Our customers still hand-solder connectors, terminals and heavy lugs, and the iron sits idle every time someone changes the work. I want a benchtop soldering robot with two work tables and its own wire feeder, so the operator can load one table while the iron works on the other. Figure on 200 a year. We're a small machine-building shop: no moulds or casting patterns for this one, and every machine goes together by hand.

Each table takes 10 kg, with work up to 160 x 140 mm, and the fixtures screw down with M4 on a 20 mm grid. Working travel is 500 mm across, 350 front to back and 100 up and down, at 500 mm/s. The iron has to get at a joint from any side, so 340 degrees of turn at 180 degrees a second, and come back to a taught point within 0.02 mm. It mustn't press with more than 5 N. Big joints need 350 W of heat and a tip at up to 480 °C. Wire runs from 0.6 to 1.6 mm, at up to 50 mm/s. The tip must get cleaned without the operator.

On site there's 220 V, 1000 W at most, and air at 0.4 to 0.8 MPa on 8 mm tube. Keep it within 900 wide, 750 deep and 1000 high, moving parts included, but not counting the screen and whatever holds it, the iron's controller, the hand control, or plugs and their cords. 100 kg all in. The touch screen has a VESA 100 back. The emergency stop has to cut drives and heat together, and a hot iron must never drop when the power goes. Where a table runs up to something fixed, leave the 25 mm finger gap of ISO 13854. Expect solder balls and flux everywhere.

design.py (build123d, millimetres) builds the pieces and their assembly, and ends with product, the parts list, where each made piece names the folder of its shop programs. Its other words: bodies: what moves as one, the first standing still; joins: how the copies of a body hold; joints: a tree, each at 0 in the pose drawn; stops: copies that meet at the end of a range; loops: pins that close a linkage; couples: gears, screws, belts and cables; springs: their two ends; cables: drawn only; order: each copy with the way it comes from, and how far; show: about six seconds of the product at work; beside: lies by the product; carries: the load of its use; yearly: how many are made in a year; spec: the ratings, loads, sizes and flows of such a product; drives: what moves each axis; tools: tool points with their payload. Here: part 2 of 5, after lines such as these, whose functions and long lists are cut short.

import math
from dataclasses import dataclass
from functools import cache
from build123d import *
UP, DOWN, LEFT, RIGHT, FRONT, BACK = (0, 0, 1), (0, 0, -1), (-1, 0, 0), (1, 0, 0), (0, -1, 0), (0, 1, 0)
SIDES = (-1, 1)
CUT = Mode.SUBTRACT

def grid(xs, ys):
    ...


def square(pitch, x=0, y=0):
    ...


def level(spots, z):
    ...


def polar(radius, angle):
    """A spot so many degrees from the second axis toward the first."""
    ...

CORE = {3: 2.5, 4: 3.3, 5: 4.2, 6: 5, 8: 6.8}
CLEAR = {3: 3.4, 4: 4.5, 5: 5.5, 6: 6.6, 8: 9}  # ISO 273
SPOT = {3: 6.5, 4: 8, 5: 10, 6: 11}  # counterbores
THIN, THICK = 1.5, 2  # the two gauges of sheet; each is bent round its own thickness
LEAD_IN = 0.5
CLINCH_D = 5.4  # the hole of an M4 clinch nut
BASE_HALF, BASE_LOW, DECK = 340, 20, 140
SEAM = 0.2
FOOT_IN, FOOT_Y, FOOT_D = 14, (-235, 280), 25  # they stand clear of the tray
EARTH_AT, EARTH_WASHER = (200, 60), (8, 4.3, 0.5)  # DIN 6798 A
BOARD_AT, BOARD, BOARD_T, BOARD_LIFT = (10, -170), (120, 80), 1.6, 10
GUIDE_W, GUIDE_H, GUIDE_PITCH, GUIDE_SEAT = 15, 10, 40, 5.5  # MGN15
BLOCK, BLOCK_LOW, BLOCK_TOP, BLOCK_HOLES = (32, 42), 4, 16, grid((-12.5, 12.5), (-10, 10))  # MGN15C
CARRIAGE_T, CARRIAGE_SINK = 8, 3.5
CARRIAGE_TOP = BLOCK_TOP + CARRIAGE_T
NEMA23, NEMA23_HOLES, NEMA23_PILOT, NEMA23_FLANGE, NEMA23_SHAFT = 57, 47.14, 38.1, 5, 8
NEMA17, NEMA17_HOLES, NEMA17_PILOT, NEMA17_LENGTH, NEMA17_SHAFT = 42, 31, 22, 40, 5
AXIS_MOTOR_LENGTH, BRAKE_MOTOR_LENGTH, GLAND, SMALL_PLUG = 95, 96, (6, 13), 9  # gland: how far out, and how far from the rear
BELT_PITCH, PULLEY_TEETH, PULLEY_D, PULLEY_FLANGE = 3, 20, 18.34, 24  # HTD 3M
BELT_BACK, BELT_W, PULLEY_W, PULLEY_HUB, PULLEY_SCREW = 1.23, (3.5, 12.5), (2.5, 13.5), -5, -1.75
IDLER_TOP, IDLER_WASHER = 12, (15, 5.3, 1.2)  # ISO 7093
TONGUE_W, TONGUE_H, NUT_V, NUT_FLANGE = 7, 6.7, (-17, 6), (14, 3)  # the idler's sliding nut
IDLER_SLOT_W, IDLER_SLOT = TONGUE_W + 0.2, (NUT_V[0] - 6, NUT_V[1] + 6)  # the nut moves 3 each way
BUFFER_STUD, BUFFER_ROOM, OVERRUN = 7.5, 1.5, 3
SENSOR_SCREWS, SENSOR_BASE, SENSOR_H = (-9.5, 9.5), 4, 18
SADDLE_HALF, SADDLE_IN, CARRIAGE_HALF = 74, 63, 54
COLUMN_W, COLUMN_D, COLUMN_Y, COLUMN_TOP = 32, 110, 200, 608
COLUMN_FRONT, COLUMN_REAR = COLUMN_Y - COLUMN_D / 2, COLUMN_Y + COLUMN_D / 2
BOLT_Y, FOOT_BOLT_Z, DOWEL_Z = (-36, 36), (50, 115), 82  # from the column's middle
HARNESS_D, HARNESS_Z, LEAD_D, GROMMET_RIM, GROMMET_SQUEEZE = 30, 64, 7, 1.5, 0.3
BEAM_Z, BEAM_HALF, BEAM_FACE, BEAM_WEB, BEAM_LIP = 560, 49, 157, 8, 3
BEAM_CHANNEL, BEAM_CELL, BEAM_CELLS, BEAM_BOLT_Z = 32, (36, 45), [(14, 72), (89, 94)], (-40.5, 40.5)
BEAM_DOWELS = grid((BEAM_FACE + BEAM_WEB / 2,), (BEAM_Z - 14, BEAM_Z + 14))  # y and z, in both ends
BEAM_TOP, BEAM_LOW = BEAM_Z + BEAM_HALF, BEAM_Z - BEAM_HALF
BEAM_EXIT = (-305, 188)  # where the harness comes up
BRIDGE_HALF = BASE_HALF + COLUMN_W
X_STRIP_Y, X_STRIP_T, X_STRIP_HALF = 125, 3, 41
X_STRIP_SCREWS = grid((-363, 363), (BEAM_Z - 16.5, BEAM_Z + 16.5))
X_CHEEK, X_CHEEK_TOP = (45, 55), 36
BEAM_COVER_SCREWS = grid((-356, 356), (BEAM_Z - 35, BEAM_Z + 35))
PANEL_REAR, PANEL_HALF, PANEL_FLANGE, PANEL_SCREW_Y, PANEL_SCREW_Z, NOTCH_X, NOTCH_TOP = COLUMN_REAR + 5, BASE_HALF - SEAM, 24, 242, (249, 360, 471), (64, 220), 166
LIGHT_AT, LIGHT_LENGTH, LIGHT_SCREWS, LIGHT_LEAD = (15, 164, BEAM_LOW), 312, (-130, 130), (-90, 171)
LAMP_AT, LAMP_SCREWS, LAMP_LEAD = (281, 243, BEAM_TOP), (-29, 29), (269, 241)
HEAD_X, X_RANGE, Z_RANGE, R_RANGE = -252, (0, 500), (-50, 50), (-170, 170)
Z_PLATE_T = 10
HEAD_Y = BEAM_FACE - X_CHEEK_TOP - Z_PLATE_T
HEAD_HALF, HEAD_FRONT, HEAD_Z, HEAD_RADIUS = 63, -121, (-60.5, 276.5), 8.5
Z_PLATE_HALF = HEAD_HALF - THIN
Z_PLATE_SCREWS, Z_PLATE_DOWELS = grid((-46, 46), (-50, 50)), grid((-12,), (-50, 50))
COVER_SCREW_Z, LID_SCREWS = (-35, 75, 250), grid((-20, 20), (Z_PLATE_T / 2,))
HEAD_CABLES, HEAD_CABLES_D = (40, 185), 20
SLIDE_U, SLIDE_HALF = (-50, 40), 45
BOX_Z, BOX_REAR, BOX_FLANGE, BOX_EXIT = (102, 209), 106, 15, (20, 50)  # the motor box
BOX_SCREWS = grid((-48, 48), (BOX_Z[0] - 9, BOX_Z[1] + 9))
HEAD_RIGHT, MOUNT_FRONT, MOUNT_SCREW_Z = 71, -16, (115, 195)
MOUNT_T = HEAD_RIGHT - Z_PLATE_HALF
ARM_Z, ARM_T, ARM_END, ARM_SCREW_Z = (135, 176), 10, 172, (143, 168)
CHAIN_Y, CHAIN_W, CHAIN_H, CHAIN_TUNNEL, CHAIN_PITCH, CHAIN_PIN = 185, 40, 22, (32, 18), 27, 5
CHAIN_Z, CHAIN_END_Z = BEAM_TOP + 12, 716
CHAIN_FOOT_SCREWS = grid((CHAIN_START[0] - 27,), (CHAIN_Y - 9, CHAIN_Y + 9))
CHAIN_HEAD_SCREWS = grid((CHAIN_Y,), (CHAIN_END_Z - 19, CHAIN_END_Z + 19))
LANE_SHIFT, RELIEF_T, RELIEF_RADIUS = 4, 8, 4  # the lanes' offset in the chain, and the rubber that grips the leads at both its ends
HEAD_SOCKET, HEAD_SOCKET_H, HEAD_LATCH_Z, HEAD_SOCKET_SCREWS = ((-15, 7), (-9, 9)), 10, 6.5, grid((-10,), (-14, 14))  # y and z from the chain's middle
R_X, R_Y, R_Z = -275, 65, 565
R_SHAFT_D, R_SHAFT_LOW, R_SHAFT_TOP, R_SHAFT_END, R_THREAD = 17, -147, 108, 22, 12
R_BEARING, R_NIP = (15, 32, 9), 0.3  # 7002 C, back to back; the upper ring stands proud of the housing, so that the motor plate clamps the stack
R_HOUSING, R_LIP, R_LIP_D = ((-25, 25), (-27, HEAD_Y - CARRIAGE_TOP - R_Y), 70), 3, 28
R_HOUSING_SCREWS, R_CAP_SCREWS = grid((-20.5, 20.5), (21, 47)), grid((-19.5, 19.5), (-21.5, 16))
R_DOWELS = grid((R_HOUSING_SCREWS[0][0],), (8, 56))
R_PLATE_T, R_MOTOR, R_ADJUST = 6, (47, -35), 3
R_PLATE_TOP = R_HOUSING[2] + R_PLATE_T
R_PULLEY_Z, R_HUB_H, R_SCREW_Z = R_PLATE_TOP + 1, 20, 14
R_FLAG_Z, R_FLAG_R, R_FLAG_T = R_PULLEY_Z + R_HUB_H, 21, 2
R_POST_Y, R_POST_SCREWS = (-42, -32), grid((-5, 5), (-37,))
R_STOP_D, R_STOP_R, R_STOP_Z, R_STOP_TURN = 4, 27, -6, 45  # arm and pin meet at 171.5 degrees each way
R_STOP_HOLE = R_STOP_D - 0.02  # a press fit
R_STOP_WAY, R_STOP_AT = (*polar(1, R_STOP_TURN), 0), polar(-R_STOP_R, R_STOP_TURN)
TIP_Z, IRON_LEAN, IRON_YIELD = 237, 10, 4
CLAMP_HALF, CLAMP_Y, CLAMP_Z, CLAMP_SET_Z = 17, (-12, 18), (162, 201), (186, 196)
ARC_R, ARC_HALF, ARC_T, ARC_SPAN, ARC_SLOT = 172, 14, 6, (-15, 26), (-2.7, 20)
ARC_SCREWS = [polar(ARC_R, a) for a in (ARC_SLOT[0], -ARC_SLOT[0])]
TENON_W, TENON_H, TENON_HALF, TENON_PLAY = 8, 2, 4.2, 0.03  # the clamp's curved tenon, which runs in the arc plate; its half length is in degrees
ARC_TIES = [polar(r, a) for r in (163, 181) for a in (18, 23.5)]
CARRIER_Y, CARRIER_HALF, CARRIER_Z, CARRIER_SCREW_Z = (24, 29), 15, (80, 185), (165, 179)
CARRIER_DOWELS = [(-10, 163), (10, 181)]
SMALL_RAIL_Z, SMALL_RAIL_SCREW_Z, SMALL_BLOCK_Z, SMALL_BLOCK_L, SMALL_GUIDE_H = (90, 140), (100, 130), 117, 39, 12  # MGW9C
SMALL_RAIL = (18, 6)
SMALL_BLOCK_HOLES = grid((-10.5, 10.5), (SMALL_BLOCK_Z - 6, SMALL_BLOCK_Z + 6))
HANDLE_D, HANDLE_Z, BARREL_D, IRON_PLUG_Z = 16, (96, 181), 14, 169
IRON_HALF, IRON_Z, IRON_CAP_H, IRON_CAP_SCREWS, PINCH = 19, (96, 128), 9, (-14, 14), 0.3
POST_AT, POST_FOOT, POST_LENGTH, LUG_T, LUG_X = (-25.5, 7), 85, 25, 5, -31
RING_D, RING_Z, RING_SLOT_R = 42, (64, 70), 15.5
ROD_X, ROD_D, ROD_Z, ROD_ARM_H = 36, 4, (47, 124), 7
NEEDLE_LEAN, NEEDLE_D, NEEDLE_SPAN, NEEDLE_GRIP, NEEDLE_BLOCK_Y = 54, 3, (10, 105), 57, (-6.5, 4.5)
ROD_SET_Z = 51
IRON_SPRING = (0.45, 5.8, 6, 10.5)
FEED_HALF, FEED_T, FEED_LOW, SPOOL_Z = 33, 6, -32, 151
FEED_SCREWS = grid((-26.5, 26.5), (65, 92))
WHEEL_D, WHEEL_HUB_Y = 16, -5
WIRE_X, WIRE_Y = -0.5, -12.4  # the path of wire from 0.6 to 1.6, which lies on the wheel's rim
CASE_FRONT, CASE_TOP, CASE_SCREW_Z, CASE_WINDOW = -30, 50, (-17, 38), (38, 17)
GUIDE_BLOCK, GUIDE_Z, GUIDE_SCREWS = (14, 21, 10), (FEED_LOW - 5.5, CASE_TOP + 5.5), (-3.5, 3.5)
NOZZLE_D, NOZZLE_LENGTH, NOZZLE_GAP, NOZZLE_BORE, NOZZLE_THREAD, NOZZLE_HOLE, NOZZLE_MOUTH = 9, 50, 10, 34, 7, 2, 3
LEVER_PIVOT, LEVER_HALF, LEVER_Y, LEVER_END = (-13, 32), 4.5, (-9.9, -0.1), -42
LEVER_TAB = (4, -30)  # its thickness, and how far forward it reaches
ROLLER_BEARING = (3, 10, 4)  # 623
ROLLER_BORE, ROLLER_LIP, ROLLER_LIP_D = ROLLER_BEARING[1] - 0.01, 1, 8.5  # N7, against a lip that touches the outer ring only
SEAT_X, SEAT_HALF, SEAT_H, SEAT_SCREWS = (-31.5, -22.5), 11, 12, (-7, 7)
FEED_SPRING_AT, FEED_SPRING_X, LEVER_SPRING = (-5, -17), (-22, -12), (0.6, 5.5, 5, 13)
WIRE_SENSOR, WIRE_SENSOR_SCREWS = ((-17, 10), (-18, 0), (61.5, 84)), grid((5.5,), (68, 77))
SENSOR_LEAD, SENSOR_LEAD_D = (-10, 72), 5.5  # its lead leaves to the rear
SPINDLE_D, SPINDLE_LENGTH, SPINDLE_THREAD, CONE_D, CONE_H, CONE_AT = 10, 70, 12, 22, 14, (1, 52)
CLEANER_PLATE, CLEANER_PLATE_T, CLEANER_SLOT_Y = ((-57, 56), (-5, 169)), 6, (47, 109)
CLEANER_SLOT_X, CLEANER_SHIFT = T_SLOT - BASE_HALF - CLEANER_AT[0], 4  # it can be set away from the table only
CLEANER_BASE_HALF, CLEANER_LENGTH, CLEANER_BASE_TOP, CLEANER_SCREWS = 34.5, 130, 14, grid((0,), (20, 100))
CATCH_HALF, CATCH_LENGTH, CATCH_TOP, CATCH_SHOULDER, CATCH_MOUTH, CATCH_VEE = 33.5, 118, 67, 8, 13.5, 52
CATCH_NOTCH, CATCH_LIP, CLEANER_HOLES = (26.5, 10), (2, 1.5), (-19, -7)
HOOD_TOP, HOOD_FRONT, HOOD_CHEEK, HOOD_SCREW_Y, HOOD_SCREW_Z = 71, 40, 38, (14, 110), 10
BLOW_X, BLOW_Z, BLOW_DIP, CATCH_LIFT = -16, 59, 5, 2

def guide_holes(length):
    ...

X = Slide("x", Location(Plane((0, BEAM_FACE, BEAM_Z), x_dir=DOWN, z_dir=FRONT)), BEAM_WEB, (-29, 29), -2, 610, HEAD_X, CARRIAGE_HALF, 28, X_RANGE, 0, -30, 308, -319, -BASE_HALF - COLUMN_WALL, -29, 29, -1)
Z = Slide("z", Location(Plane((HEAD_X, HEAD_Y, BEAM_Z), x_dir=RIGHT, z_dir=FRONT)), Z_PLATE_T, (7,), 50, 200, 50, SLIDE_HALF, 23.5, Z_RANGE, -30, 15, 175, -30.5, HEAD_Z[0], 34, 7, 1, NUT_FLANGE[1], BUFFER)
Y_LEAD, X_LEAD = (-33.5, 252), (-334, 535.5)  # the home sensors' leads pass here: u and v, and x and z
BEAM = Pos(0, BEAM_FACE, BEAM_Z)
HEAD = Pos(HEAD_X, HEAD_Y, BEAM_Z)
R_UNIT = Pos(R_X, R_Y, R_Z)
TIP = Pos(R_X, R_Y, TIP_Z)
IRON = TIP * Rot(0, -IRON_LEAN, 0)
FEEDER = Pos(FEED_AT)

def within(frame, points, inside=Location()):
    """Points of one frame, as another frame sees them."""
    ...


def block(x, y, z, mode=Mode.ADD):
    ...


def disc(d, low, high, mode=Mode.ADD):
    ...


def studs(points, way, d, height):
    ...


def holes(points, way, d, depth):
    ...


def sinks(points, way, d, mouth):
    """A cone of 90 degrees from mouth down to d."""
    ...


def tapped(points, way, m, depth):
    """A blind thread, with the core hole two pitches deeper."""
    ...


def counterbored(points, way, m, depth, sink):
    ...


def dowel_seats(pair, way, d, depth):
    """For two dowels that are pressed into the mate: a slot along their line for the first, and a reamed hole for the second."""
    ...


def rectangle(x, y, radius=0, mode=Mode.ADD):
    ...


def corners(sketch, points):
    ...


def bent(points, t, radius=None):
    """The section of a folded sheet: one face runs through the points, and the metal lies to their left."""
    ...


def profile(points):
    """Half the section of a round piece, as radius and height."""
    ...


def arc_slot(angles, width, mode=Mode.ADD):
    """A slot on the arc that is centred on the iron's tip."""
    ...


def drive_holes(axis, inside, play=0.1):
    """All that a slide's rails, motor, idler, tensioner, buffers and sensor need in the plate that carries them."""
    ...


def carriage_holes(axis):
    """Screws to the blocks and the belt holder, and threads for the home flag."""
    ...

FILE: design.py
def make_beam():
    """An extrusion with the X rails on its face at y = 0, and the motor and harness in its rear channel; its ends are milled to length."""
    depth, flange = COLUMN_REAR - BEAM_FACE, BEAM_HALF - BEAM_CHANNEL
    with BuildPart() as beam:
        with BuildSketch(Plane.YZ):
            rectangle((COLUMN_FRONT - BEAM_FACE, depth), (-BEAM_HALF, BEAM_HALF))
            rectangle((COLUMN_FRONT - BEAM_FACE, 0), (BEAM_LIP - BEAM_HALF, BEAM_HALF - BEAM_LIP), mode=CUT)
            rectangle((BEAM_WEB, depth), (-BEAM_CHANNEL, BEAM_CHANNEL), mode=CUT)
            for s in SIDES:
                for cell in BEAM_CELLS:
                    rectangle(cell, (s * BEAM_CELL[0], s * BEAM_CELL[1]), 1, CUT)
        extrude(amount=BASE_HALF, both=True)
        inner, outer = drive_holes(X, BEAM)
        block((-BASE_HALF, X.idler_v), (0, BEAM_WEB), (-IDLER_SLOT_W / 2, IDLER_SLOT_W / 2), CUT)
        holes([inner], FRONT, 3, BEAM_WEB)
        tapped([outer], FRONT, 3, 7.5)
        holes([(X_LEAD[0], 0, X_LEAD[1] - BEAM_Z)], FRONT, LEAD_D, BEAM_WEB)
        for s in SIDES:
            tapped([(s * BASE_HALF, COLUMN_Y + y - BEAM_FACE, z) for y, z in grid(BOLT_Y, BEAM_BOLT_Z)], (s, 0, 0), 6, 14)
            holes([(s * BASE_HALF, y - BEAM_FACE, z - BEAM_Z) for y, z in BEAM_DOWELS], (s, 0, 0), 4, 9)
        holes(within(Pos(), [(*BEAM_EXIT, BEAM_TOP)], BEAM), UP, HARNESS_D, flange)
        holes(within(Pos(), level(CHAIN_FOOT_SCREWS, BEAM_TOP), BEAM), UP, 4, BEAM_HALF - BEAM_CELL[1])
        holes(within(Pos(), [(*LAMP_LEAD, BEAM_TOP)], BEAM), UP, LEAD_D, flange)
        tapped(within(Pos(LAMP_AT), [(x, 0, 0) for x in LAMP_SCREWS], BEAM), UP, 4, 10)
        tapped(within(Pos(LIGHT_AT), [(x, 0, 0) for x in LIGHT_SCREWS], BEAM), DOWN, 3, 8)
        holes(within(Pos(), [(*LIGHT_LEAD, BEAM_LOW)], BEAM), DOWN, LEAD_D, flange)
    return beam.part


def make_beam_cover():
    """The X motor's encoder stands in its window"""
    with BuildPart() as cover:
        with BuildSketch(Plane.XZ):
            rectangle((-BRIDGE_HALF, BRIDGE_HALF), (-BEAM_HALF, BEAM_HALF), 2)
            with Locations(*[(x, z - BEAM_Z) for x, z in BEAM_COVER_SCREWS]):
                Circle(CLEAR[4] / 2, mode=CUT)
            with Locations((X.motor_v, 0)):
                RectangleRounded(NEMA23 + 3, NEMA23 + 3, 4, mode=CUT)
            with Locations((X.motor_v - 80, 0)), GridLocations(10, 0, 8, 1):
                SlotOverall(50, 4, rotation=90, mode=CUT)
        extrude(amount=-THIN)
    return cover.part


def make_strip_spacer():
    """Stands on a column's front at y = 0; x = 0 is its row of screws."""
    inner = X_STRIP_SCREWS[-1][0] - BASE_HALF
    with BuildPart() as spacer:
        block((-inner, COLUMN_W - inner), (X_STRIP_Y + X_STRIP_T - COLUMN_FRONT, 0), (-BEAM_HALF, BEAM_HALF))
        holes([(0, 0, z - BEAM_Z) for x, z in X_STRIP_SCREWS[:2]], BACK, CLEAR[4], COLUMN_FRONT - X_STRIP_Y)
    return spacer.part


def make_x_strip():
    with BuildPart() as strip:
        with BuildSketch(Plane.XZ):
            RectangleRounded(2 * BRIDGE_HALF - 4, 2 * X_STRIP_HALF, 1)
            with Locations(*[(x, z - BEAM_Z) for x, z in X_STRIP_SCREWS]):
                Circle(CLEAR[4] / 2, mode=CUT)
        extrude(amount=-X_STRIP_T)
    return strip.part


def make_back_panel():
    """Stands on the deck behind the columns, with its flanges between them; y = 0 is its rear face."""
    with BuildPart() as panel:
        with BuildSketch():
            add(bent([(PANEL_HALF, -PANEL_FLANGE), (PANEL_HALF, 0), (-PANEL_HALF, 0), (-PANEL_HALF, -PANEL_FLANGE)], THIN))
        extrude(amount=BEAM_LOW - DECK - 0.5)
        for s in SIDES:
            block((s * NOTCH_X[0], s * NOTCH_X[1]), (-THIN, 0), (0, NOTCH_TOP - DECK), CUT)
            holes([(s * PANEL_HALF, PANEL_SCREW_Y - PANEL_REAR, z - DECK) for z in PANEL_SCREW_Z], (s, 0, 0), CLEAR[4], THIN)
    return panel.part


def make_x_carriage():
    """Rides on four blocks, and reaches round the cover strip to the Z plate"""
    def face(spots):
        return within(HEAD, [(x, Z_PLATE_T, z) for x, z in spots], X.rider())

    with BuildPart() as carriage:
        with BuildSketch(Plane.XZ):
            rectangle((-X_CHEEK[1], X_CHEEK[1]), (BLOCK_TOP, X_CHEEK_TOP))
            rectangle((-X_CHEEK[0], X_CHEEK[0]), (CARRIAGE_TOP, X_CHEEK_TOP), mode=CUT)
        extrude(amount=CARRIAGE_HALF, both=True)
        carriage_holes(X)
        tapped(face(Z_PLATE_SCREWS), UP, 4, 12.5)
        holes(face(Z_PLATE_DOWELS), UP, 4, 9)
    return carriage.part


# ---------------------------------------------------------------- Head

COVER_SCREWS = grid((Z_PLATE_T / 2,), COVER_SCREW_Z)
MOUNT_SCREWS = grid((Z_PLATE_T / 2,), MOUNT_SCREW_Z)
ARM_Y = MOUNT_FRONT + FEED_T
ARM_SCREWS = grid((ARM_Y + ARM_T / 2,), ARM_SCREW_Z)
SLIDE_DOWELS = within(R_UNIT, [(x, R_HOUSING[1][1], z) for x, z in R_DOWELS], Z.rider())


def make_z_plate():
    """The back of the head"""
    with BuildPart() as plate:
        block((-Z_PLATE_HALF, Z_PLATE_HALF), (0, Z_PLATE_T), HEAD_Z)
        holes(drive_holes(Z, HEAD), FRONT, 3, Z_PLATE_T)
        with BuildSketch(Plane.XZ.offset(-Z_PLATE_T)):
            with Locations((Z.belt_u, Z.idler_v + sum(IDLER_SLOT) / 2)):
                RectangleRounded(NUT_FLANGE[0] + 0.6, IDLER_SLOT[1] - IDLER_SLOT[0] + 1, 3.5)
            with Locations((Z.belt_u - 5, Z.motor_v)):
                RectangleRounded(NEMA23 + 16, NEMA23 + 2, 4)
        extrude(amount=Z.sink, mode=CUT)
        counterbored([(x, 0, z) for x, z in Z_PLATE_SCREWS], FRONT, 4, Z_PLATE_T, 4.5)
        dowel_seats([(x, 0, z) for x, z in Z_PLATE_DOWELS], FRONT, 4, Z_PLATE_T)
        holes([(x, 0, z) for x, z in BOX_SCREWS], FRONT, 3, Z_PLATE_T)
        holes(within(X.rider(), level(X.holder_holes(), X_CHEEK_TOP), HEAD), BACK, 7, Z_PLATE_T)  # the X belt's holder is unscrewed through these
        holes([(HEAD_CABLES[0], 0, HEAD_CABLES[1])], FRONT, HEAD_CABLES_D, Z_PLATE_T)
        for s, z in zip(SIDES, HEAD_Z):
            tapped([(s * Z_PLATE_HALF, *p) for p in COVER_SCREWS], (s, 0, 0), 3, 8)
            tapped(level(LID_SCREWS, z), (0, 0, s), 3, 8)
        tapped([(Z_PLATE_HALF, *p) for p in MOUNT_SCREWS], RIGHT, 4, 8.5)
    return plate.part


def make_z_slide():
    with BuildPart() as slide:
        with BuildSketch(Plane.XY.offset(BLOCK_TOP)):
            rectangle(SLIDE_U, (-SLIDE_HALF, SLIDE_HALF), 1)
        extrude(amount=CARRIAGE_T)
        carriage_holes(Z)
        holes(within(R_UNIT, [(x, R_HOUSING[1][1], z) for x, z in R_HOUSING_SCREWS], Z.rider()), UP, 4, CARRIAGE_T)
        dowel_seats(SLIDE_DOWELS, UP, 4, CARRIAGE_T)
    return slide.part


def make_head_cover():
    """Notched round the side mount, so that it comes off to the front by itself."""
    with BuildPart() as cover:
        with BuildSketch(Plane.XY.offset(HEAD_Z[0])):
            add(bent([(-HEAD_HALF, Z_PLATE_T), (-HEAD_HALF, HEAD_FRONT), (HEAD_HALF, HEAD_FRONT), (HEAD_HALF, Z_PLATE_T)], THIN, HEAD_RADIUS))
        extrude(amount=HEAD_Z[1] - HEAD_Z[0])
        for s in SIDES:
            holes([(s * HEAD_HALF, *p) for p in COVER_SCREWS], (s, 0, 0), CLEAR[3], THIN)
        block((Z_PLATE_HALF, HEAD_HALF), (MOUNT_FRONT - 0.5, Z_PLATE_T), (BOX_Z[0] - 0.5, BOX_Z[1] + 0.5), CUT)
    return cover.part


def head_end(shaft):
    with BuildPart() as plate:
        with BuildSketch() as outline:
            rectangle((-HEAD_HALF, HEAD_HALF), (HEAD_FRONT, Z_PLATE_T))
            fillet(outline.vertices().group_by(Axis.Y)[0], HEAD_RADIUS + THIN)
            with Locations(*LID_SCREWS):
                Circle(CLEAR[3] / 2, mode=CUT)
            if shaft:
                with Locations((R_X - HEAD_X, R_Y - HEAD_Y)):
                    Circle(R_SHAFT_D / 2 + 2, mode=CUT)
                with Locations((Z.belt_u, -Z.jack()[2])):
                    Circle(SPOT[4] / 2, mode=CUT)  # round the head of the tensioning screw
        extrude(amount=THIN)
    return plate.part


def make_head_lid():
    return head_end(False)


def make_head_floor():
    return head_end(True)


def make_motor_box():
    """Covers the Z motor and the ends of the harness; the side mount closes it at the right"""
    low, high = BOX_Z
    bend = 2 * THIN
    with BuildPart() as box:
        with BuildSketch(Plane.YZ.offset(bend - HEAD_HALF)):
            add(bent([(Z_PLATE_T + THIN, low - BOX_FLANGE), (Z_PLATE_T + THIN, low), (BOX_REAR, low), (BOX_REAR, high), (Z_PLATE_T + THIN, high), (Z_PLATE_T + THIN, high + BOX_FLANGE)], THIN))
        extrude(amount=HEAD_HALF + Z_PLATE_HALF - bend - SEAM)
        with BuildSketch(Plane.XY.offset(low + bend)):
            add(bent([(0, BOX_REAR), (-HEAD_HALF, BOX_REAR), (-HEAD_HALF, Z_PLATE_T + 0.5)], THIN))
        extrude(amount=high - low - 2 * bend)
        holes([(x, Z_PLATE_T + THIN, z) for x, z in BOX_SCREWS], BACK, CLEAR[3], THIN)
        holes([(*BOX_EXIT, low)], DOWN, HEAD_CABLES_D, THIN)
    return box.part


def make_side_mount():
    """Carries the feeder's arm and the moving end of the chain; x = 0 lies on the Z plate's edge."""
    with BuildPart() as mount:
        with BuildSketch(Plane.YZ):
            rectangle((MOUNT_FRONT, BOX_REAR), BOX_Z, 2)
            with Locations((CHAIN_Y - HEAD_Y, CHAIN_END_Z - BEAM_Z)):
                RectangleRounded(*CHAIN_TUNNEL, RELIEF_RADIUS, mode=CUT)
        extrude(amount=MOUNT_T)
        counterbored([(MOUNT_T, *p) for p in MOUNT_SCREWS], RIGHT, 4, MOUNT_T, 4.5)
        counterbored([(0, *p) for p in ARM_SCREWS], LEFT, 4, MOUNT_T, 4.5)
        holes([(MOUNT_T, y - HEAD_Y, z - BEAM_Z) for y, z in CHAIN_HEAD_SCREWS], RIGHT, 4, MOUNT_T)
        holes([(0, CHAIN_Y - HEAD_Y + y, CHAIN_END_Z - BEAM_Z + z) for y, z in HEAD_SOCKET_SCREWS], LEFT, 3, MOUNT_T)
    return mount.part


def make_feeder_arm():
    with BuildPart() as arm:
        block((HEAD_RIGHT, ARM_END), (ARM_Y, ARM_Y + ARM_T), ARM_Z)
        tapped([(HEAD_RIGHT, *p) for p in ARM_SCREWS], LEFT, 4, 10)
        counterbored(within(FEEDER, [(x, FEED_T + ARM_T, z) for x, z in FEED_SCREWS], HEAD), BACK, 4, ARM_T, 3.5)
        holes(within(FEEDER, [(SENSOR_LEAD[0], FEED_T + ARM_T, SENSOR_LEAD[1])], HEAD), BACK, SENSOR_LEAD_D, ARM_T)
    return arm.part


# ---------------------------------------------------------------- R unit

def make_r_housing():
    """Both bearings sit in one bore"""
    x, y, height = *R_HOUSING[:2], R_HOUSING[2] - R_NIP
    with BuildPart() as housing:
        block(x, y, (0, height))
        holes([(0, 0, height)], UP, R_BEARING[1], height - R_LIP)  # H7
        holes([(0, 0, height)], UP, R_LIP_D, height)
        sinks([(0, 0, height)], UP, R_BEARING[1], R_BEARING[1] + 2 * LEAD_IN)
        holes([(dx, y[0], z) for dx, z in R_HOUSING_SCREWS], FRONT, CLEAR[4], y[1] - y[0])
        holes([(dx, y[1], z) for dx, z in R_DOWELS], BACK, 4, 7)
        tapped(level(R_CAP_SCREWS, height), UP, 3, 8)
        holes([(*R_STOP_AT, 0)], DOWN, R_STOP_HOLE, 11.5)
    return housing.part


def make_r_motor_plate():
    """Clamps the bearings' outer rings, and carries the R motor in slots, for the belt's tension"""
    (left, right), (_, rear), _ = R_HOUSING
    mx, my = R_MOTOR
    reach = NEMA17 / 2 + R_ADJUST
    outline = [(left, rear - 1), (left, R_POST_Y[0] - 1), (mx - reach - 8, R_POST_Y[0] - 1), (mx - reach, my - reach + 2), (mx + reach, my - reach + 2), (mx + reach, my + reach - 2), (right + 6, rear - 1)]
    with BuildPart() as plate:
        with BuildSketch() as shape:
            Polygon(*outline, align=None)
            fillet(shape.vertices(), 4)
            Circle(R_LIP_D / 2, mode=CUT)
            with Locations((mx + R_ADJUST / 2 - 0.5, my)):
                SlotCenterToCenter(R_ADJUST, NEMA17_PILOT + 0.2, mode=CUT)  # NEMA 17
                with Locations(*square(NEMA17_HOLES)):
                    SlotCenterToCenter(R_ADJUST, CLEAR[3], mode=CUT)
        extrude(amount=R_PLATE_T)
        holes(level(R_CAP_SCREWS + R_POST_SCREWS, R_PLATE_T), UP, CLEAR[3], R_PLATE_T)
    return plate.part


R_RELIEF = (R_FLAG_Z + R_FLAG_T - 0.3, R_FLAG_Z + R_FLAG_T + 1.5)
R_FLAT = R_BEARING[0] / 2 - 0.5
CLAMP_FLAT = R_SHAFT_D / 2 - 1


def make_r_shaft():
    big, end, seat, thread, root = R_SHAFT_D / 2, R_SHAFT_D / 2 - 0.02, R_BEARING[0] / 2, R_THREAD / 2, R_THREAD / 2 - 0.75
    with BuildPart() as shaft:
        revolve(profile([(0, R_SHAFT_LOW), (end - LEAD_IN, R_SHAFT_LOW), (end, R_SHAFT_LOW + LEAD_IN), (end, R_SHAFT_LOW + R_SHAFT_END), (big, R_SHAFT_LOW + R_SHAFT_END + 1), (big, R_LIP), (seat, R_LIP),
                         (seat, R_RELIEF[0] - 0.3), (seat - 0.3, R_RELIEF[0]), (root, R_RELIEF[0]), (root, R_RELIEF[1]), (thread, R_RELIEF[1]),
                         (thread, R_SHAFT_TOP - 0.8), (thread - 0.8, R_SHAFT_TOP), (1.27, R_SHAFT_TOP), (0, R_SHAFT_TOP - 2.2)]), Axis.Z)  # M12 x 1, with a centre hole
        block((R_FLAT, big), (-big, big), (R_PULLEY_Z + R_SCREW_Z - 4, R_RELIEF[0]), CUT)
        block((CLAMP_FLAT, big), (-big, big), (R_SHAFT_LOW, TIP_Z + CLAMP_Z[1] - R_Z - 1), CUT)
        holes([(*polar(R_SHAFT_D / 2, R_STOP_TURN), R_STOP_Z)], R_STOP_WAY, R_STOP_HOLE, R_SHAFT_D)
    return shaft.part


def sleeve(outer, inner, length, edge=0.3):
    with BuildPart() as ring:
        with BuildSketch():
            Circle(outer / 2)
            Circle(inner / 2, mode=CUT)
        extrude(amount=length)
        if edge:
            chamfer([e for e in ring.edges().filter_by(GeomType.CIRCLE) if e.radius > (outer + inner) / 4], edge)
    return ring.part


R_SPAN = R_HOUSING[2] - R_LIP - 2 * R_BEARING[2]


def make_outer_spacer():
    """Ground to length together with the inner one, so that the nut gives the matched bearings their preload"""
    return sleeve(R_BEARING[1] - 0.1, R_LIP_D, R_SPAN)


def make_inner_spacer():
    return sleeve(19, R_BEARING[0] + 0.1, R_SPAN)


def make_pulley_collar():
    return sleeve(19, R_BEARING[0] + 0.1, R_PULLEY_Z - R_HOUSING[2])


def make_r_flag():
    """Half a disc: it darkens the sensor on one side of home only, so R knows which way to turn. The flat of the shaft keys it"""
    with BuildPart() as flag:
        with BuildSketch():
            Circle(R_FLAG_R)
            rectangle((0, R_FLAG_R), (-R_FLAG_R, R_FLAG_R), mode=CUT)
            Circle(12)
            Circle(R_BEARING[0] / 2 + 0.1, mode=CUT)
            rectangle((R_FLAT + 0.1, 9), (-4, 4))
        extrude(amount=R_FLAG_T)
    return flag.part


R_SENSOR_Z = R_FLAG_Z + R_FLAG_T / 2


def make_r_sensor_post():
    with BuildPart() as post:
        block((-9, 9), R_POST_Y, (R_PLATE_TOP, R_SENSOR_Z + 14))
        tapped(level(R_POST_SCREWS, R_PLATE_TOP), DOWN, 3, 7.5)
        holes([(0, R_POST_Y[1], R_SENSOR_Z + z) for z in SENSOR_SCREWS], BACK, 3, R_POST_Y[1] - R_POST_Y[0])
    return post.part


# ---------------------------------------------------------------- Iron mount

def make_shaft_clamp():
    socket = CLAMP_Z[1] - (R_Z + R_SHAFT_LOW - TIP_Z)
    with BuildPart() as clamp:
        with BuildSketch(Plane.XY.offset(CLAMP_Z[0])) as shape:
            rectangle((-CLAMP_HALF, CLAMP_HALF), CLAMP_Y)
            fillet(shape.vertices().group_by(Axis.Y)[0], 2)
        extrude(amount=CLAMP_Z[1] - CLAMP_Z[0])
        with BuildSketch(Plane.XZ.offset(-CLAMP_Y[1])):
            arc_slot((-TENON_HALF, TENON_HALF), TENON_W - TENON_PLAY)
        extrude(amount=-TENON_H)
        holes([(0, 0, CLAMP_Z[1])], UP, R_SHAFT_D, socket)
        sinks([(0, 0, CLAMP_Z[1])], UP, R_SHAFT_D, R_SHAFT_D + 2 * LEAD_IN)
        holes([(CLAMP_HALF, 0, z) for z in CLAMP_SET_Z], RIGHT, 4, CLAMP_HALF)
        counterbored([(x, CLAMP_Y[0], z) for x, z in ARC_SCREWS], FRONT, 4, CLAMP_Y[1] + TENON_H - CLAMP_Y[0], 6)
    return clamp.part

def make_arc_plate():
    """Its groove runs on the clamp's tenon and is centred on the tip, so the iron's lean is set without moving the tip off the axis."""
    with BuildPart() as plate:
        with BuildSketch(Plane.XZ.offset(-CLAMP_Y[1])) as shape:
            with BuildLine():
                for r in (ARC_R - ARC_HALF, ARC_R + ARC_HALF):
                    ThreePointArc(polar(r, ARC_SPAN[0]), polar(r, 0), polar(r, ARC_SPAN[1]))
                for a in ARC_SPAN:
                    Line(polar(ARC_R - ARC_HALF, a), polar(ARC_R + ARC_HALF, a))
            make_face()
            fillet(shape.vertices(), 4)
            arc_slot(ARC_SLOT, CLEAR[4], CUT)
        extrude(amount=-ARC_T)
        with BuildSketch(Plane.XZ.offset(-CLAMP_Y[1])):
            arc_slot((-TENON_HALF, ARC_SLOT[1] + ARC_SLOT[0] + TENON_HALF), TENON_W)
        extrude(amount=-TENON_H - 0.2, mode=CUT)
        holes(within(IRON, [(x, CLAMP_Y[1], z) for x, z in CARRIER_DOWELS], TIP), FRONT, 3, ARC_T)
        holes([(x, CLAMP_Y[1], z) for x, z in (polar(r, -IRON_LEAN) for r in CARRIER_SCREW_Z)], FRONT, 4, ARC_T)
        holes([(x, CLAMP_Y[1], z) for x, z in ARC_TIES], FRONT, 3.2, ARC_T)
    return plate.part


SMALL_BLOCK_END = SMALL_BLOCK_Z + SMALL_BLOCK_L / 2


def make_iron_carrier():
    """Carries the small rail, with a foot for the spring post and a rib that ends the iron's yield."""
    face, back = CARRIER_Y
    with BuildPart() as carrier:
        with BuildSketch(Plane.XZ.offset(-face)) as shape:
            rectangle((-CARRIER_HALF, CARRIER_HALF), CARRIER_Z)
            rectangle((LUG_X, 0), (CARRIER_Z[0], POST_FOOT))
            fillet(corners(shape, [(-CARRIER_HALF, POST_FOOT), (-CARRIER_HALF, CARRIER_Z[1]), (CARRIER_HALF, CARRIER_Z[1])]), 5)
        extrude(amount=face - back)
        block((LUG_X, -IRON_HALF - 1), (POST_AT[1] - LUG_T, face), (CARRIER_Z[0], POST_FOOT))
        block((-CARRIER_HALF, CARRIER_HALF), (face - 6, face), (SMALL_BLOCK_END + IRON_YIELD, SMALL_BLOCK_END + IRON_YIELD + 4))
        holes([(x, face, z) for x, z in grid((0,), SMALL_RAIL_SCREW_Z)], FRONT, 3, back - face)
        dowel_seats([(x, face, z) for x, z in CARRIER_DOWELS], FRONT, 3, back - face)
        holes([(0, face, z) for z in CARRIER_SCREW_Z], FRONT, CLEAR[4], back - face)
        holes([(*POST_AT, POST_FOOT)], UP, 3, LUG_T)
    return carrier.part


IRON_BACK = CARRIER_Y[0] - SMALL_GUIDE_H
IRON_CAP_Z = IRON_Z[0] + IRON_CAP_H / 2


def make_iron_holder():
    with BuildPart() as holder:
        with BuildSketch(Plane.XY.offset(IRON_Z[0])):
            rectangle((-IRON_HALF, IRON_HALF), (PINCH, IRON_BACK))
            Circle(HANDLE_D / 2, mode=CUT)
        extrude(amount=IRON_CAP_H)
        block((-IRON_HALF, IRON_HALF), (HANDLE_D / 2 + 0.5, IRON_BACK), IRON_Z)
        block((LUG_X, -IRON_HALF), (PINCH, IRON_BACK), (IRON_Z[0], IRON_Z[0] + LUG_T))
        holes([(*POST_AT, IRON_Z[0] + LUG_T)], UP, 4.5, LUG_T)
        holes([(x, IRON_BACK, z) for x, z in SMALL_BLOCK_HOLES], BACK, CLEAR[3], IRON_BACK)
        holes([(x, IRON_BACK, IRON_CAP_Z) for x in IRON_CAP_SCREWS], BACK, 3, IRON_BACK)
    return holder.part


IRON_CAP_FRONT = -11.5


def make_iron_cap():
    with BuildPart() as cap:
        with BuildSketch(Plane.XY.offset(IRON_Z[0])) as shape:
            rectangle((-IRON_HALF, IRON_HALF), (IRON_CAP_FRONT, -PINCH))
            fillet(shape.vertices().group_by(Axis.Y)[0], 2)
            Circle(HANDLE_D / 2, mode=CUT)
        extrude(amount=IRON_CAP_H)
        counterbored([(x, IRON_CAP_FRONT, IRON_CAP_Z) for x in IRON_CAP_SCREWS], FRONT, 3, -IRON_CAP_FRONT, 3.5)
    return cap.part


def make_needle_ring():
    """Sits on the iron's barrel; the needle is swung round the tip in its slot."""
    with BuildPart() as ring:
        with BuildSketch():
            Circle(RING_D / 2)
            Circle(BARREL_D / 2 + 0.05, mode=CUT)
            SlotArc(Edge.make_three_point_arc(polar(RING_SLOT_R, -40), polar(RING_SLOT_R, 90), polar(RING_SLOT_R, 220)), CLEAR[3], mode=CUT)
        extrude(amount=RING_Z[1] - RING_Z[0])
        holes([(-RING_D / 2, 0, (RING_Z[1] - RING_Z[0]) / 2)], LEFT, 3, RING_D / 2)
    return ring.part


ROD_ARM_END = ROD_X + 7.5


def make_rod_arm():
    with BuildPart() as arm:
        with BuildSketch():
            rectangle((RING_SLOT_R - 5, ROD_ARM_END), (-5, 5), 2)
        extrude(amount=ROD_ARM_H)
        holes([(RING_SLOT_R, 0, ROD_ARM_H)], UP, 3, ROD_ARM_H)
        holes([(ROD_X, 0, ROD_ARM_H)], UP, ROD_D + 0.1, ROD_ARM_H)
        holes([(ROD_ARM_END, 0, ROD_ARM_H / 2)], RIGHT, 3, ROD_ARM_END - ROD_X)
    return arm.part


def make_needle_rod():
    with BuildPart() as rod:
        disc(ROD_D, 0, ROD_Z[1] - ROD_Z[0])
    return rod.part


def make_needle_block():
    """Holds the needle so that it points at the tip."""
    def across(along, aside):
        return tuple(a + b for a, b in zip(polar(along, NEEDLE_LEAN), polar(aside, NEEDLE_LEAN + 90)))

    front, back = NEEDLE_BLOCK_Y
    top = ROD_Z[0] + 9
    with BuildPart() as holder:
        with BuildSketch(Plane.XZ.offset(-back)) as shape:
            Polygon((ROD_X - 5, top), (ROD_X - 5, ROD_Z[0] - 2), across(NEEDLE_GRIP - 5, -14), across(NEEDLE_GRIP - 5, 6), across(NEEDLE_GRIP + 5, 6), across(NEEDLE_GRIP + 5, -13), (ROD_X + 5, top), align=None)
            fillet(shape.vertices(), 1.5)
        extrude(amount=back - front)
        holes([(ROD_X, 0, top)], UP, ROD_D + 0.1, top - ROD_Z[0])
        x, z = polar(NEEDLE_GRIP + 5, NEEDLE_LEAN)
        holes([(x, 0, z)], (x, 0, z), NEEDLE_D + 0.1, 10)
        holes([(x, front, z) for x, z in ((ROD_X, ROD_SET_Z), polar(NEEDLE_GRIP, NEEDLE_LEAN))], FRONT, 3, -front)
    return holder.part


# ---------------------------------------------------------------- Wire feeder

FEED_MOTOR_SCREWS = square(NEMA17_HOLES, WHEEL_D / 2)
SEAT_HOLES = [(sum(SEAT_X) / 2, FEED_SPRING_AT[1] + z) for z in SEAT_SCREWS]
GUIDE_HOLES = grid(GUIDE_SCREWS, GUIDE_Z)


def make_feeder_plate():
    def front(spots):
        return [(x, 0, z) for x, z in spots]

    with BuildPart() as plate:
        with BuildSketch(Plane.XZ) as shape:
            rectangle((-FEED_HALF, FEED_HALF), (FEED_LOW, SPOOL_Z))
            with Locations((0, SPOOL_Z)):
                Circle(FEED_HALF)
            rectangle((-7.5, 7.5), (GUIDE_Z[0] - 5, FEED_LOW))
            fillet(corners(shape, grid((-7.5, 7.5), (FEED_LOW,))), 3)
        extrude(amount=-FEED_T)
        holes(front([(WHEEL_D / 2, 0)]), FRONT, NEMA17_PILOT + 0.1, FEED_T)  # NEMA 17
        counterbored(front(FEED_MOTOR_SCREWS), FRONT, 3, FEED_T, 3.2)
        holes(front(FEED_SCREWS), FRONT, 4, FEED_T)
        holes(front([LEVER_PIVOT, *WIRE_SENSOR_SCREWS]), FRONT, 3, FEED_T)
        holes(front(SEAT_HOLES + GUIDE_HOLES), FRONT, CLEAR[3], FEED_T)
        holes(front([(0, SPOOL_Z)]), FRONT, CLEAR[5], FEED_T)
        holes(front([SENSOR_LEAD]), FRONT, SENSOR_LEAD_D, FEED_T)
        for s in SIDES:
            tapped([(s * FEED_HALF, FEED_T / 2, z) for z in CASE_SCREW_Z], (s, 0, 0), 3, 5.5)
    return plate.part


def make_feeder_case():
    half, bend = FEED_HALF + THIN, 2 * THIN
    with BuildPart() as case:
        with BuildSketch(Plane.XY.offset(FEED_LOW + bend)):
            add(bent([(-half, FEED_T + 2), (-half, CASE_FRONT), (half, CASE_FRONT), (half, FEED_T + 2)], THIN))
        extrude(amount=CASE_TOP - FEED_LOW - 2 * bend)
        with BuildSketch(Plane.YZ):
            add(bent([(-SEAM, CASE_TOP), (CASE_FRONT, CASE_TOP), (CASE_FRONT, FEED_LOW), (-SEAM, FEED_LOW)], THIN))
        extrude(amount=half - bend, both=True)
        with BuildSketch(Plane.XZ.offset(-CASE_FRONT)):
            SlotOverall(*CASE_WINDOW)
        extrude(amount=-THIN, mode=CUT)
        block((WIRE_X - 5, WIRE_X + 5), (WIRE_Y - 5, 0), (FEED_LOW, CASE_TOP), CUT)
        block((LEVER_PIVOT[0] - 12, 0), (LEVER_Y[0] - 1, 0), (FEED_LOW, FEED_LOW + THIN), CUT)
        for s in SIDES:
            holes([(s * half, FEED_T / 2, z) for z in CASE_SCREW_Z], (s, 0, 0), CLEAR[3], THIN)
        holes([(-half, *FEED_SPRING_AT)], LEFT, CLEAR[4], THIN)  # for the key that sets the roller's pressure
    return case.part


def make_feed_wheel():
    """Knurled and case-hardened; z = 0 is the middle of its rim."""
    hub, rim = WHEEL_HUB_Y - WIRE_Y + 4, WHEEL_D / 2
    with BuildPart() as wheel:
        revolve(profile([(NEMA17_SHAFT / 2, -hub), (6.7, -hub), (7, 0.3 - hub), (7, -3), (rim, -3), (rim, 2.7), (rim - 0.3, 3), (NEMA17_SHAFT / 2, 3)]), Axis.Z)
        holes([(7, 0, WIRE_Y - WHEEL_HUB_Y)], RIGHT, 3, 7)
    return wheel.part


def make_pressure_roller():
    """Its groove keeps the wire in the middle."""
    bore, rim, half = ROLLER_BORE / 2, WHEEL_D / 2, ROLLER_BEARING[2] / 2
    with BuildPart() as roller:
        revolve(profile([(bore, -half), (rim, -half), (rim, -0.5), (rim - 0.3, -0.5), (rim - 0.3, 0.5), (rim, 0.5), (rim, half + ROLLER_LIP),
                         (ROLLER_LIP_D / 2, half + ROLLER_LIP), (ROLLER_LIP_D / 2, half), (bore, half)]), Axis.Z)
    return roller.part


def make_pressure_lever():
    """Carries the roller; a finger pushes the tab on its foot aside to thread the wire."""
    x, z = LEVER_PIVOT
    toe, boss = x - 13, -WHEEL_D / 2 + 4
    with BuildPart() as lever:
        with BuildSketch(Plane.XZ.offset(-LEVER_Y[1])) as shape:
            rectangle((x - LEVER_HALF, x + LEVER_HALF), (LEVER_END, z))
            rectangle((toe, x), (LEVER_END, LEVER_END + 6))
            with Locations(LEVER_PIVOT):
                Circle(LEVER_HALF)
            Polygon((x + LEVER_HALF, -7.5), (boss, -4), (boss, 4), (x + LEVER_HALF, 7.5), align=None)
            fillet(corners(shape, [(x - LEVER_HALF, LEVER_END + 6), *grid((x + LEVER_HALF,), (-7.5, 7.5))]), 4.2)
            fillet(corners(shape, [(x + LEVER_HALF, LEVER_END), (toe, LEVER_END), (toe, LEVER_END + 6)]), 2.5)
        extrude(amount=LEVER_Y[1] - LEVER_TAB[1])
        block((toe + LEVER_TAB[0], 0), (LEVER_TAB[1], LEVER_Y[0]), (LEVER_END, z + LEVER_HALF), CUT)
        holes([(x, LEVER_Y[0], z)], FRONT, 4.05, -LEVER_Y[0])
        holes([(-WHEEL_D / 2, LEVER_Y[0], 0)], FRONT, 3, -LEVER_Y[0])
        holes([(x - LEVER_HALF, *FEED_SPRING_AT)], LEFT, 6.2, FEED_SPRING_X[1] - x + LEVER_HALF)
    return lever.part


def make_spring_seat():
    """Its set screw sets the roller's pressure"""
    with BuildPart() as seat:
        block(SEAT_X, (-SEAT_H, 0), (FEED_SPRING_AT[1] - SEAT_HALF, FEED_SPRING_AT[1] + SEAT_HALF))
        holes([(SEAT_X[0], *FEED_SPRING_AT)], LEFT, 6, SEAT_X[1] - SEAT_X[0])
        holes([(x, 0, z) for x, z in SEAT_HOLES], BACK, 3, SEAT_H)
    return seat.part


def make_guide_block():
    width, depth, height = GUIDE_BLOCK
    with BuildPart() as guide:
        block((-width / 2, width / 2), (-depth, 0), (-height / 2, height / 2))
        holes([(WIRE_X, WIRE_Y, height / 2)], UP, NOZZLE_D + 0.05, height)
        holes([(WIRE_X, -depth, 0)], FRONT, 3, depth + WIRE_Y)
        tapped([(x, 0, 0) for x in GUIDE_SCREWS], BACK, 3, 5)
    return guide.part


def make_wire_nozzle():
    """Leads the wire to the wheels and away from them; z = 0 is its point, which has a funnel of 60 degrees."""
    r = NOZZLE_D / 2
    with BuildPart() as nozzle:
        revolve(profile([(0, NOZZLE_MOUTH / 2 * math.sqrt(3)), (NOZZLE_MOUTH / 2, 0), (1.9, 0), (r, 7), (r, NOZZLE_LENGTH - LEAD_IN), (r - LEAD_IN, NOZZLE_LENGTH), (0, NOZZLE_LENGTH)]), Axis.Z)
        holes([(0, 0, NOZZLE_LENGTH)], UP, NOZZLE_HOLE, NOZZLE_LENGTH)
        holes([(0, 0, NOZZLE_LENGTH)], UP, CORE[6], NOZZLE_BORE)
        with Locations((0, 0, NOZZLE_LENGTH - NOZZLE_BORE)):  # the drill's point funnels the wire
            Cone(0, CORE[6] / 2, 1.5, align=(Align.CENTER, Align.CENTER, Align.MAX), mode=CUT)
        holes([(0, 0, NOZZLE_LENGTH)], UP, 6, NOZZLE_THREAD)
    return nozzle.part


def make_spool_spindle():
    with BuildPart() as spindle:
        disc(SPINDLE_D, 0, SPINDLE_LENGTH)
        chamfer(spindle.edges().filter_by(GeomType.CIRCLE), LEAD_IN)
        tapped([(0, 0, 0)], DOWN, 5, SPINDLE_THREAD)
        tapped([(0, 0, SPINDLE_LENGTH)], UP, 5, SPINDLE_THREAD)
    return spindle.part


def make_spool_cone():
    bore = SPINDLE_D / 2 + 0.05
    with BuildPart() as cone:
        revolve(profile([(bore, 0), (CONE_D / 2, 0), (CONE_D / 2, 8), (7, CONE_H), (bore, CONE_H)]), Axis.Z)
        holes([(CONE_D / 2, 0, 4)], RIGHT, 4, CONE_D / 2)
    return cone.part


def make_iron_spring():
    return sleeve(IRON_SPRING[1], IRON_SPRING[1] - 2 * IRON_SPRING[0], POST_FOOT + POST_LENGTH - IRON_Z[0] - LUG_T, 0)


def make_lever_spring():
    return sleeve(LEVER_SPRING[1], LEVER_SPRING[1] - 2 * LEVER_SPRING[0], FEED_SPRING_X[1] - FEED_SPRING_X[0], 0)


# ---------------------------------------------------------------- Tip cleaner

def make_cleaner_plate():
    with BuildPart() as plate:
        with BuildSketch():
            rectangle(*CLEANER_PLATE, 2)
            with Locations(*grid((CLEANER_SLOT_X + CLEANER_SHIFT / 2,), CLEANER_SLOT_Y)):
                SlotCenterToCenter(CLEANER_SHIFT, CLEAR[5], mode=CUT)
        extrude(amount=CLEANER_PLATE_T)
        holes(level(CLEANER_SCREWS, CLEANER_PLATE_T), UP, 3, CLEANER_PLATE_T)
        holes(level(grid((46,), (135, 162)), CLEANER_PLATE_T), UP, 4, CLEANER_PLATE_T)
    return plate.part


def make_cleaner_base():
    """The catch box lies between a lip at its front and a step at its rear."""
    width, (lip, rise) = (-CLEANER_BASE_HALF, CLEANER_BASE_HALF), CATCH_LIP
    with BuildPart() as base:
        block(width, (-lip, CLEANER_LENGTH - THIN - 0.5), (CLEANER_PLATE_T, CLEANER_BASE_TOP + rise))
        block(width, (0, CATCH_LENGTH), (CLEANER_BASE_TOP, CLEANER_BASE_TOP + rise), CUT)
        counterbored(level(CLEANER_SCREWS, CLEANER_BASE_TOP), UP, 3, CLEANER_BASE_TOP, 2)
        tapped([(x, -lip, HOOD_SCREW_Z) for x in CLEANER_HOLES], FRONT, 3, 6)
        for s in SIDES:
            tapped([(s * CLEANER_BASE_HALF, y, HOOD_SCREW_Z) for y in HOOD_SCREW_Y], (s, 0, 0), 3, 6)
    return base.part


def make_cleaner_hood():
    half, bend, low = CLEANER_BASE_HALF + THIN, 2 * THIN, CLEANER_PLATE_T
    with BuildPart() as hood:
        with BuildSketch(Plane.XZ.offset(bend - CLEANER_LENGTH)):
            add(bent([(half, low), (half, HOOD_TOP), (-half, HOOD_TOP), (-half, low)], THIN))
        extrude(amount=CLEANER_LENGTH - bend - HOOD_FRONT)
        with BuildSketch(Plane.YZ):
            add(bent([(CLEANER_LENGTH, low + 0.5), (CLEANER_LENGTH, HOOD_TOP), (HOOD_FRONT, HOOD_TOP)], THIN))
        extrude(amount=half - bend, both=True)
        for s in SIDES:
            block((s * CLEANER_BASE_HALF, s * half), (2, HOOD_FRONT), (low, HOOD_CHEEK))
            holes([(s * half, y, HOOD_SCREW_Z) for y in HOOD_SCREW_Y], (s, 0, 0), CLEAR[3], THIN)
        holes([(BLOW_X, CLEANER_LENGTH, BLOW_Z)], BACK, 8.5, THIN)
    return hood.part


def make_catch_tray():
    """Floor and both ends of the box that catches the blown-off solder. Lifted over the base's lip, it pulls out to be emptied."""
    with BuildPart() as tray:
        with BuildSketch(Plane.YZ):
            add(bent([(0, CATCH_TOP), (0, CLEANER_BASE_TOP), (CATCH_LENGTH, CLEANER_BASE_TOP), (CATCH_LENGTH, CATCH_TOP)], THIN))
        extrude(amount=CATCH_HALF, both=True)
        with BuildSketch(Plane.XZ):
            Polygon((-CATCH_MOUTH, CATCH_TOP), (0, CATCH_VEE), (CATCH_MOUTH, CATCH_TOP), align=None)
        extrude(amount=-THIN, mode=CUT)
        with BuildSketch(Plane.XZ):
            for s in SIDES:
                Polygon((s * CATCH_HALF, CATCH_TOP - CATCH_SHOULDER), (s * CATCH_HALF, CATCH_TOP), (s * (CATCH_HALF - CATCH_SHOULDER), CATCH_TOP), align=None)
        extrude(amount=-CATCH_LENGTH, mode=CUT)
        holes([(BLOW_X, CATCH_LENGTH, BLOW_Z - CATCH_LIFT / 2)], BACK, 9, THIN)
    return tray.part


def make_catch_side():
    """y = 0 is the middle of the box."""
    floor, half = CLEANER_BASE_TOP + THIN, CATCH_LENGTH / 2 - THIN
    with BuildPart() as side:
        with BuildSketch(Plane.XZ):
            add(bent([(CATCH_HALF, floor), (CATCH_HALF, CATCH_TOP - CATCH_SHOULDER), (CATCH_HALF - CATCH_SHOULDER, CATCH_TOP), (CATCH_MOUTH, CATCH_TOP)], THIN))
        extrude(amount=half, both=True)
        fillet(side.edges().filter_by(Axis.X).group_by(Axis.Z)[0], THIN)
        with BuildSketch(Plane.XZ.offset(half)):  # the needle dips through this notch; both sides have it, at opposite ends
            x = CATCH_NOTCH[0]
            z = CATCH_TOP - (x - CATCH_HALF + CATCH_SHOULDER)
            Polygon((0, z - 3), (x - 3, z - 3), (x + 3, z + 3), (0, z + 3), align=None)
        extrude(amount=-CATCH_NOTCH[1], mode=CUT)
    return side.part


# ---------------------------------------------------------------- Standard parts

KEY = {3: 2.5, 4: 3, 5: 4, 6: 5}
CAP_HEAD = {3: 5.5, 4: 7, 5: 8.5, 6: 10}
NUTS = {3: (5.5, 2.4), 4: (7, 3.2), 8: (13, 4), 12: (18, 6)}  # ISO 4032; M8 and M12 are thin, ISO 4035
WASHERS = {3: (7, 3.2, 0.5), 4: (9, 4.3, 0.8)}  # ISO 7089


def hexagon(across, low, high, mode=Mode.ADD):
    with BuildSketch(Plane.XY.offset(low)) as shape:
        RegularPolygon(across / 2, 6, major_radius=False)
    extrude(shape.sketch, high - low, mode=mode)


@cache
def make_screw(standard, m, length):
    """Cap, button, countersunk and set screws."""
    r = m / 2
    head, top, key = {
        "ISO4762": ([(r, 0), (CAP_HEAD[m] / 2, 0), (CAP_HEAD[m] / 2, 0.9 * m), (CAP_HEAD[m] / 2 - 0.1 * m, m)], m, KEY[m]),
        "ISO7380": ([(r, 0), (0.95 * m, 0), (0.95 * m, 0.08 * m), (0.8 * m, 0.33 * m), (0.45 * m, 0.55 * m)], 0.55 * m, 0.62 * m),
        "ISO10642": ([(r, -0.62 * m), (1.12 * m, 0)], 0, 0.62 * m),
        "ISO4026": ([(r, 0)], 0, r)}[standard]
    with BuildPart() as screw:
        revolve(profile([(0, -length), (0.77 * r, -length), (r, 0.12 * m - length), *head, (0, top)]), Axis.Z)
        hexagon(key, top - 0.45 * m, top, CUT)
    return screw.part


@cache
def make_nut(m):
    across, height = NUTS[m]
    with BuildPart() as nut:
        hexagon(across, 0, height)
        disc(m, 0, height, CUT)
    return nut.part


@cache
def make_washer(m):
    return sleeve(*WASHERS[m], 0)


def make_earth_washer():
    """Its teeth bite through the powder coat; they are left off"""
    return sleeve(*EARTH_WASHER, 0)


def make_idler_washer():
    return sleeve(*IDLER_WASHER, 0)


@cache
def make_dowel(d, length):
    with BuildPart() as pin:
        disc(d, 0, length)
        chamfer(pin.edges().filter_by(GeomType.CIRCLE), d / 10)
    return pin.part


def make_shoulder_screw(length):
    """ISO 7379, 4 with M3; z = 0 is the end of its shoulder."""
    with BuildPart() as screw:
        revolve(profile([(0, -5), (1.5, -5), (1.5, 0), (1.99, 0), (1.99, length), (3.5, length), (3.5, length + 3), (0, length + 3)]), Axis.Z)
        hexagon(2, length + 1.2, length + 3, CUT)
    return screw.part


def make_inner_ring(bore, outside, width):
    return sleeve(bore + 0.32 * (outside - bore), bore, width, 0)


def make_outer_ring(bore, outside, width):
    return sleeve(outside, bore + 0.32 * (outside - bore) + 0.2, width)


@cache
def make_clinch_nut():
    with BuildPart() as nut:
        disc(7.9, 0, 2)
        disc(CLINCH_D, -0.9, 0)
        disc(4, -0.9, 2, CUT)
    return nut.part


def make_standoff():
    return sleeve(4.2, 3, BOARD_LIFT, 0)


def make_stop_sleeve():
    return sleeve(7, 4.2, IRON_Z[0] - POST_FOOT, 0)


def make_t_nut():
    with BuildPart() as nut:
        block((-7.5, 7.5), (-10, 10), (-5, 0))
        chamfer(nut.edges().filter_by(Axis.Y).group_by(Axis.Z)[0], 2)
        holes([(0, 0, 0)], UP, 5, 5)
    return nut.part


def make_foot():
    with BuildPart() as foot:
        revolve(profile([(0, 0), (FOOT_D / 2 - 2, 0), (FOOT_D / 2, BASE_LOW), (4, BASE_LOW), (4, BASE_LOW + 12), (0, BASE_LOW + 12)]), Axis.Z)
    return foot.part


def make_buffer(d, height):
    """A steel pin in a jacket of polyurethane, drawn as one"""
    with BuildPart() as buffer:
        disc(d, 0, height)
        fillet(buffer.edges().sort_by(Axis.Z)[-1], 1)
        disc(6, -BUFFER_STUD, 0)
        hexagon(4, height - 4, height, CUT)
    return buffer.part


# ---------------------------------------------------------------- Guides, motors and belts

def guide_section(width, height, grow=0):
    rectangle((-width / 2 - grow, width / 2 + grow), (0, height + grow))
    with Locations(*grid((-width / 2 - grow, width / 2 + grow), (height - 2.5,))):
        Rectangle(1.6, 1.6, rotation=45, mode=CUT)


def guide_rail(width, height, length, screws):
    with BuildPart() as rail:
        with BuildSketch(Plane.XZ):
            guide_section(width, height)
        extrude(amount=length / 2, both=True)
        holes(level(grid((0,), screws), height), UP, 3.5, height)
        holes(level(grid((0,), screws), height), UP, 6, 4.5)
    return rail.part


def guide_block(size, low, top, rail, screws, depth):
    with BuildPart() as runner:
        block((-size[0] / 2, size[0] / 2), (-size[1] / 2, size[1] / 2), (low, top))
        for s in SIDES:
            block((-size[0] / 2, size[0] / 2), (s * (size[1] / 2 - 6), s * size[1] / 2), (top - 0.4, top), CUT)
        with BuildSketch(Plane.XZ):
            guide_section(*rail, 0.03)
        extrude(amount=size[1], both=True, mode=CUT)
        holes(level(screws, top), UP, 3, depth)
    return runner.part


def make_rail(length):
    return guide_rail(GUIDE_W, GUIDE_H, length, guide_holes(length))


def make_block():
    return guide_block(BLOCK, BLOCK_LOW, BLOCK_TOP, (GUIDE_W, GUIDE_H), BLOCK_HOLES, 4)


SMALL_RAIL_MID = sum(SMALL_RAIL_Z) / 2
SMALL_HOLES = [(x, z - SMALL_BLOCK_Z) for x, z in SMALL_BLOCK_HOLES]


def make_iron_rail():
    return guide_rail(*SMALL_RAIL, SMALL_RAIL_Z[1] - SMALL_RAIL_Z[0], [z - SMALL_RAIL_MID for z in SMALL_RAIL_SCREW_Z])


def make_iron_block():
    return guide_block((30, SMALL_BLOCK_L), 3, SMALL_GUIDE_H, SMALL_RAIL, SMALL_HOLES, 3)


def make_axis_motor(length):
    """57 mm stepper; z = 0 is its flange, and encoder or brake sits at its rear."""
    with BuildPart() as motor:
        with BuildSketch():
            RectangleRounded(NEMA23, NEMA23, 4)
        extrude(amount=-length)
        with BuildSketch(Plane.XY.offset(-NEMA23_FLANGE)):
            with Locations(*square(NEMA23)):
                RectangleRounded(20.5, 20.5, 4.5)
        extrude(amount=-length, mode=CUT)
        disc(NEMA23_PILOT, 0, 1.6)
        studs([(0, -NEMA23 / 2, GLAND[1] - length)], FRONT, 12, GLAND[0])
        holes(level(square(NEMA23_HOLES), 0), UP, 5, NEMA23_FLANGE)
        disc(36.2, -48.1, -7.9, CUT)
        disc(NEMA23_SHAFT + 0.06, -8, 2, CUT)
    return motor.part


def rotor(drum, depth, shaft, length):
    with BuildPart() as part:
        disc(drum, *depth)
        disc(shaft, depth[1], length)
        block((shaft / 2 - 0.5, shaft), (-shaft, shaft), (3, length), CUT)
    return part.part


def make_axis_rotor():
    return rotor(36, (-48, -8), NEMA23_SHAFT, 21)


def make_small_motor():
    """42 mm stepper."""
    with BuildPart() as motor:
        block((-NEMA17 / 2, NEMA17 / 2), (-NEMA17 / 2, NEMA17 / 2), (-NEMA17_LENGTH, 0))
        chamfer(motor.edges().filter_by(Axis.Z), 3.5)
        disc(NEMA17_PILOT, 0, 2)
        block((-8, 8), (-NEMA17 / 2 - SMALL_PLUG, -NEMA17 / 2), (-NEMA17_LENGTH, 10 - NEMA17_LENGTH))
        holes(level(square(NEMA17_HOLES), 0), UP, 3, 4.5)
        disc(25.2, -32.1, -7.9, CUT)
        disc(NEMA17_SHAFT + 0.06, -8, 2, CUT)
    return motor.part


def make_small_rotor():
    return rotor(25, (-32, -8), NEMA17_SHAFT, 24)


def toothed(d, teeth, groove, span, flange):
    with BuildSketch(Plane.XY.offset(span[0])) as rim:
        Circle(d / 2)
        with PolarLocations(d / 2 - groove / 7, teeth):
            Circle(groove / 2, mode=CUT)
    extrude(rim.sketch, span[1] - span[0])
    disc(flange, span[0] - 1, span[0])
    disc(flange, span[1], span[1] + 1)


def make_pulley():
    with BuildPart() as pulley:
        toothed(PULLEY_D, PULLEY_TEETH, 1.9, PULLEY_W, PULLEY_FLANGE)
        disc(16, PULLEY_HUB, PULLEY_W[0])
        disc(NEMA23_SHAFT, -6, BLOCK_TOP, CUT)
        holes([(8, 0, PULLEY_SCREW)], RIGHT, 4, 8)
    return pulley.part
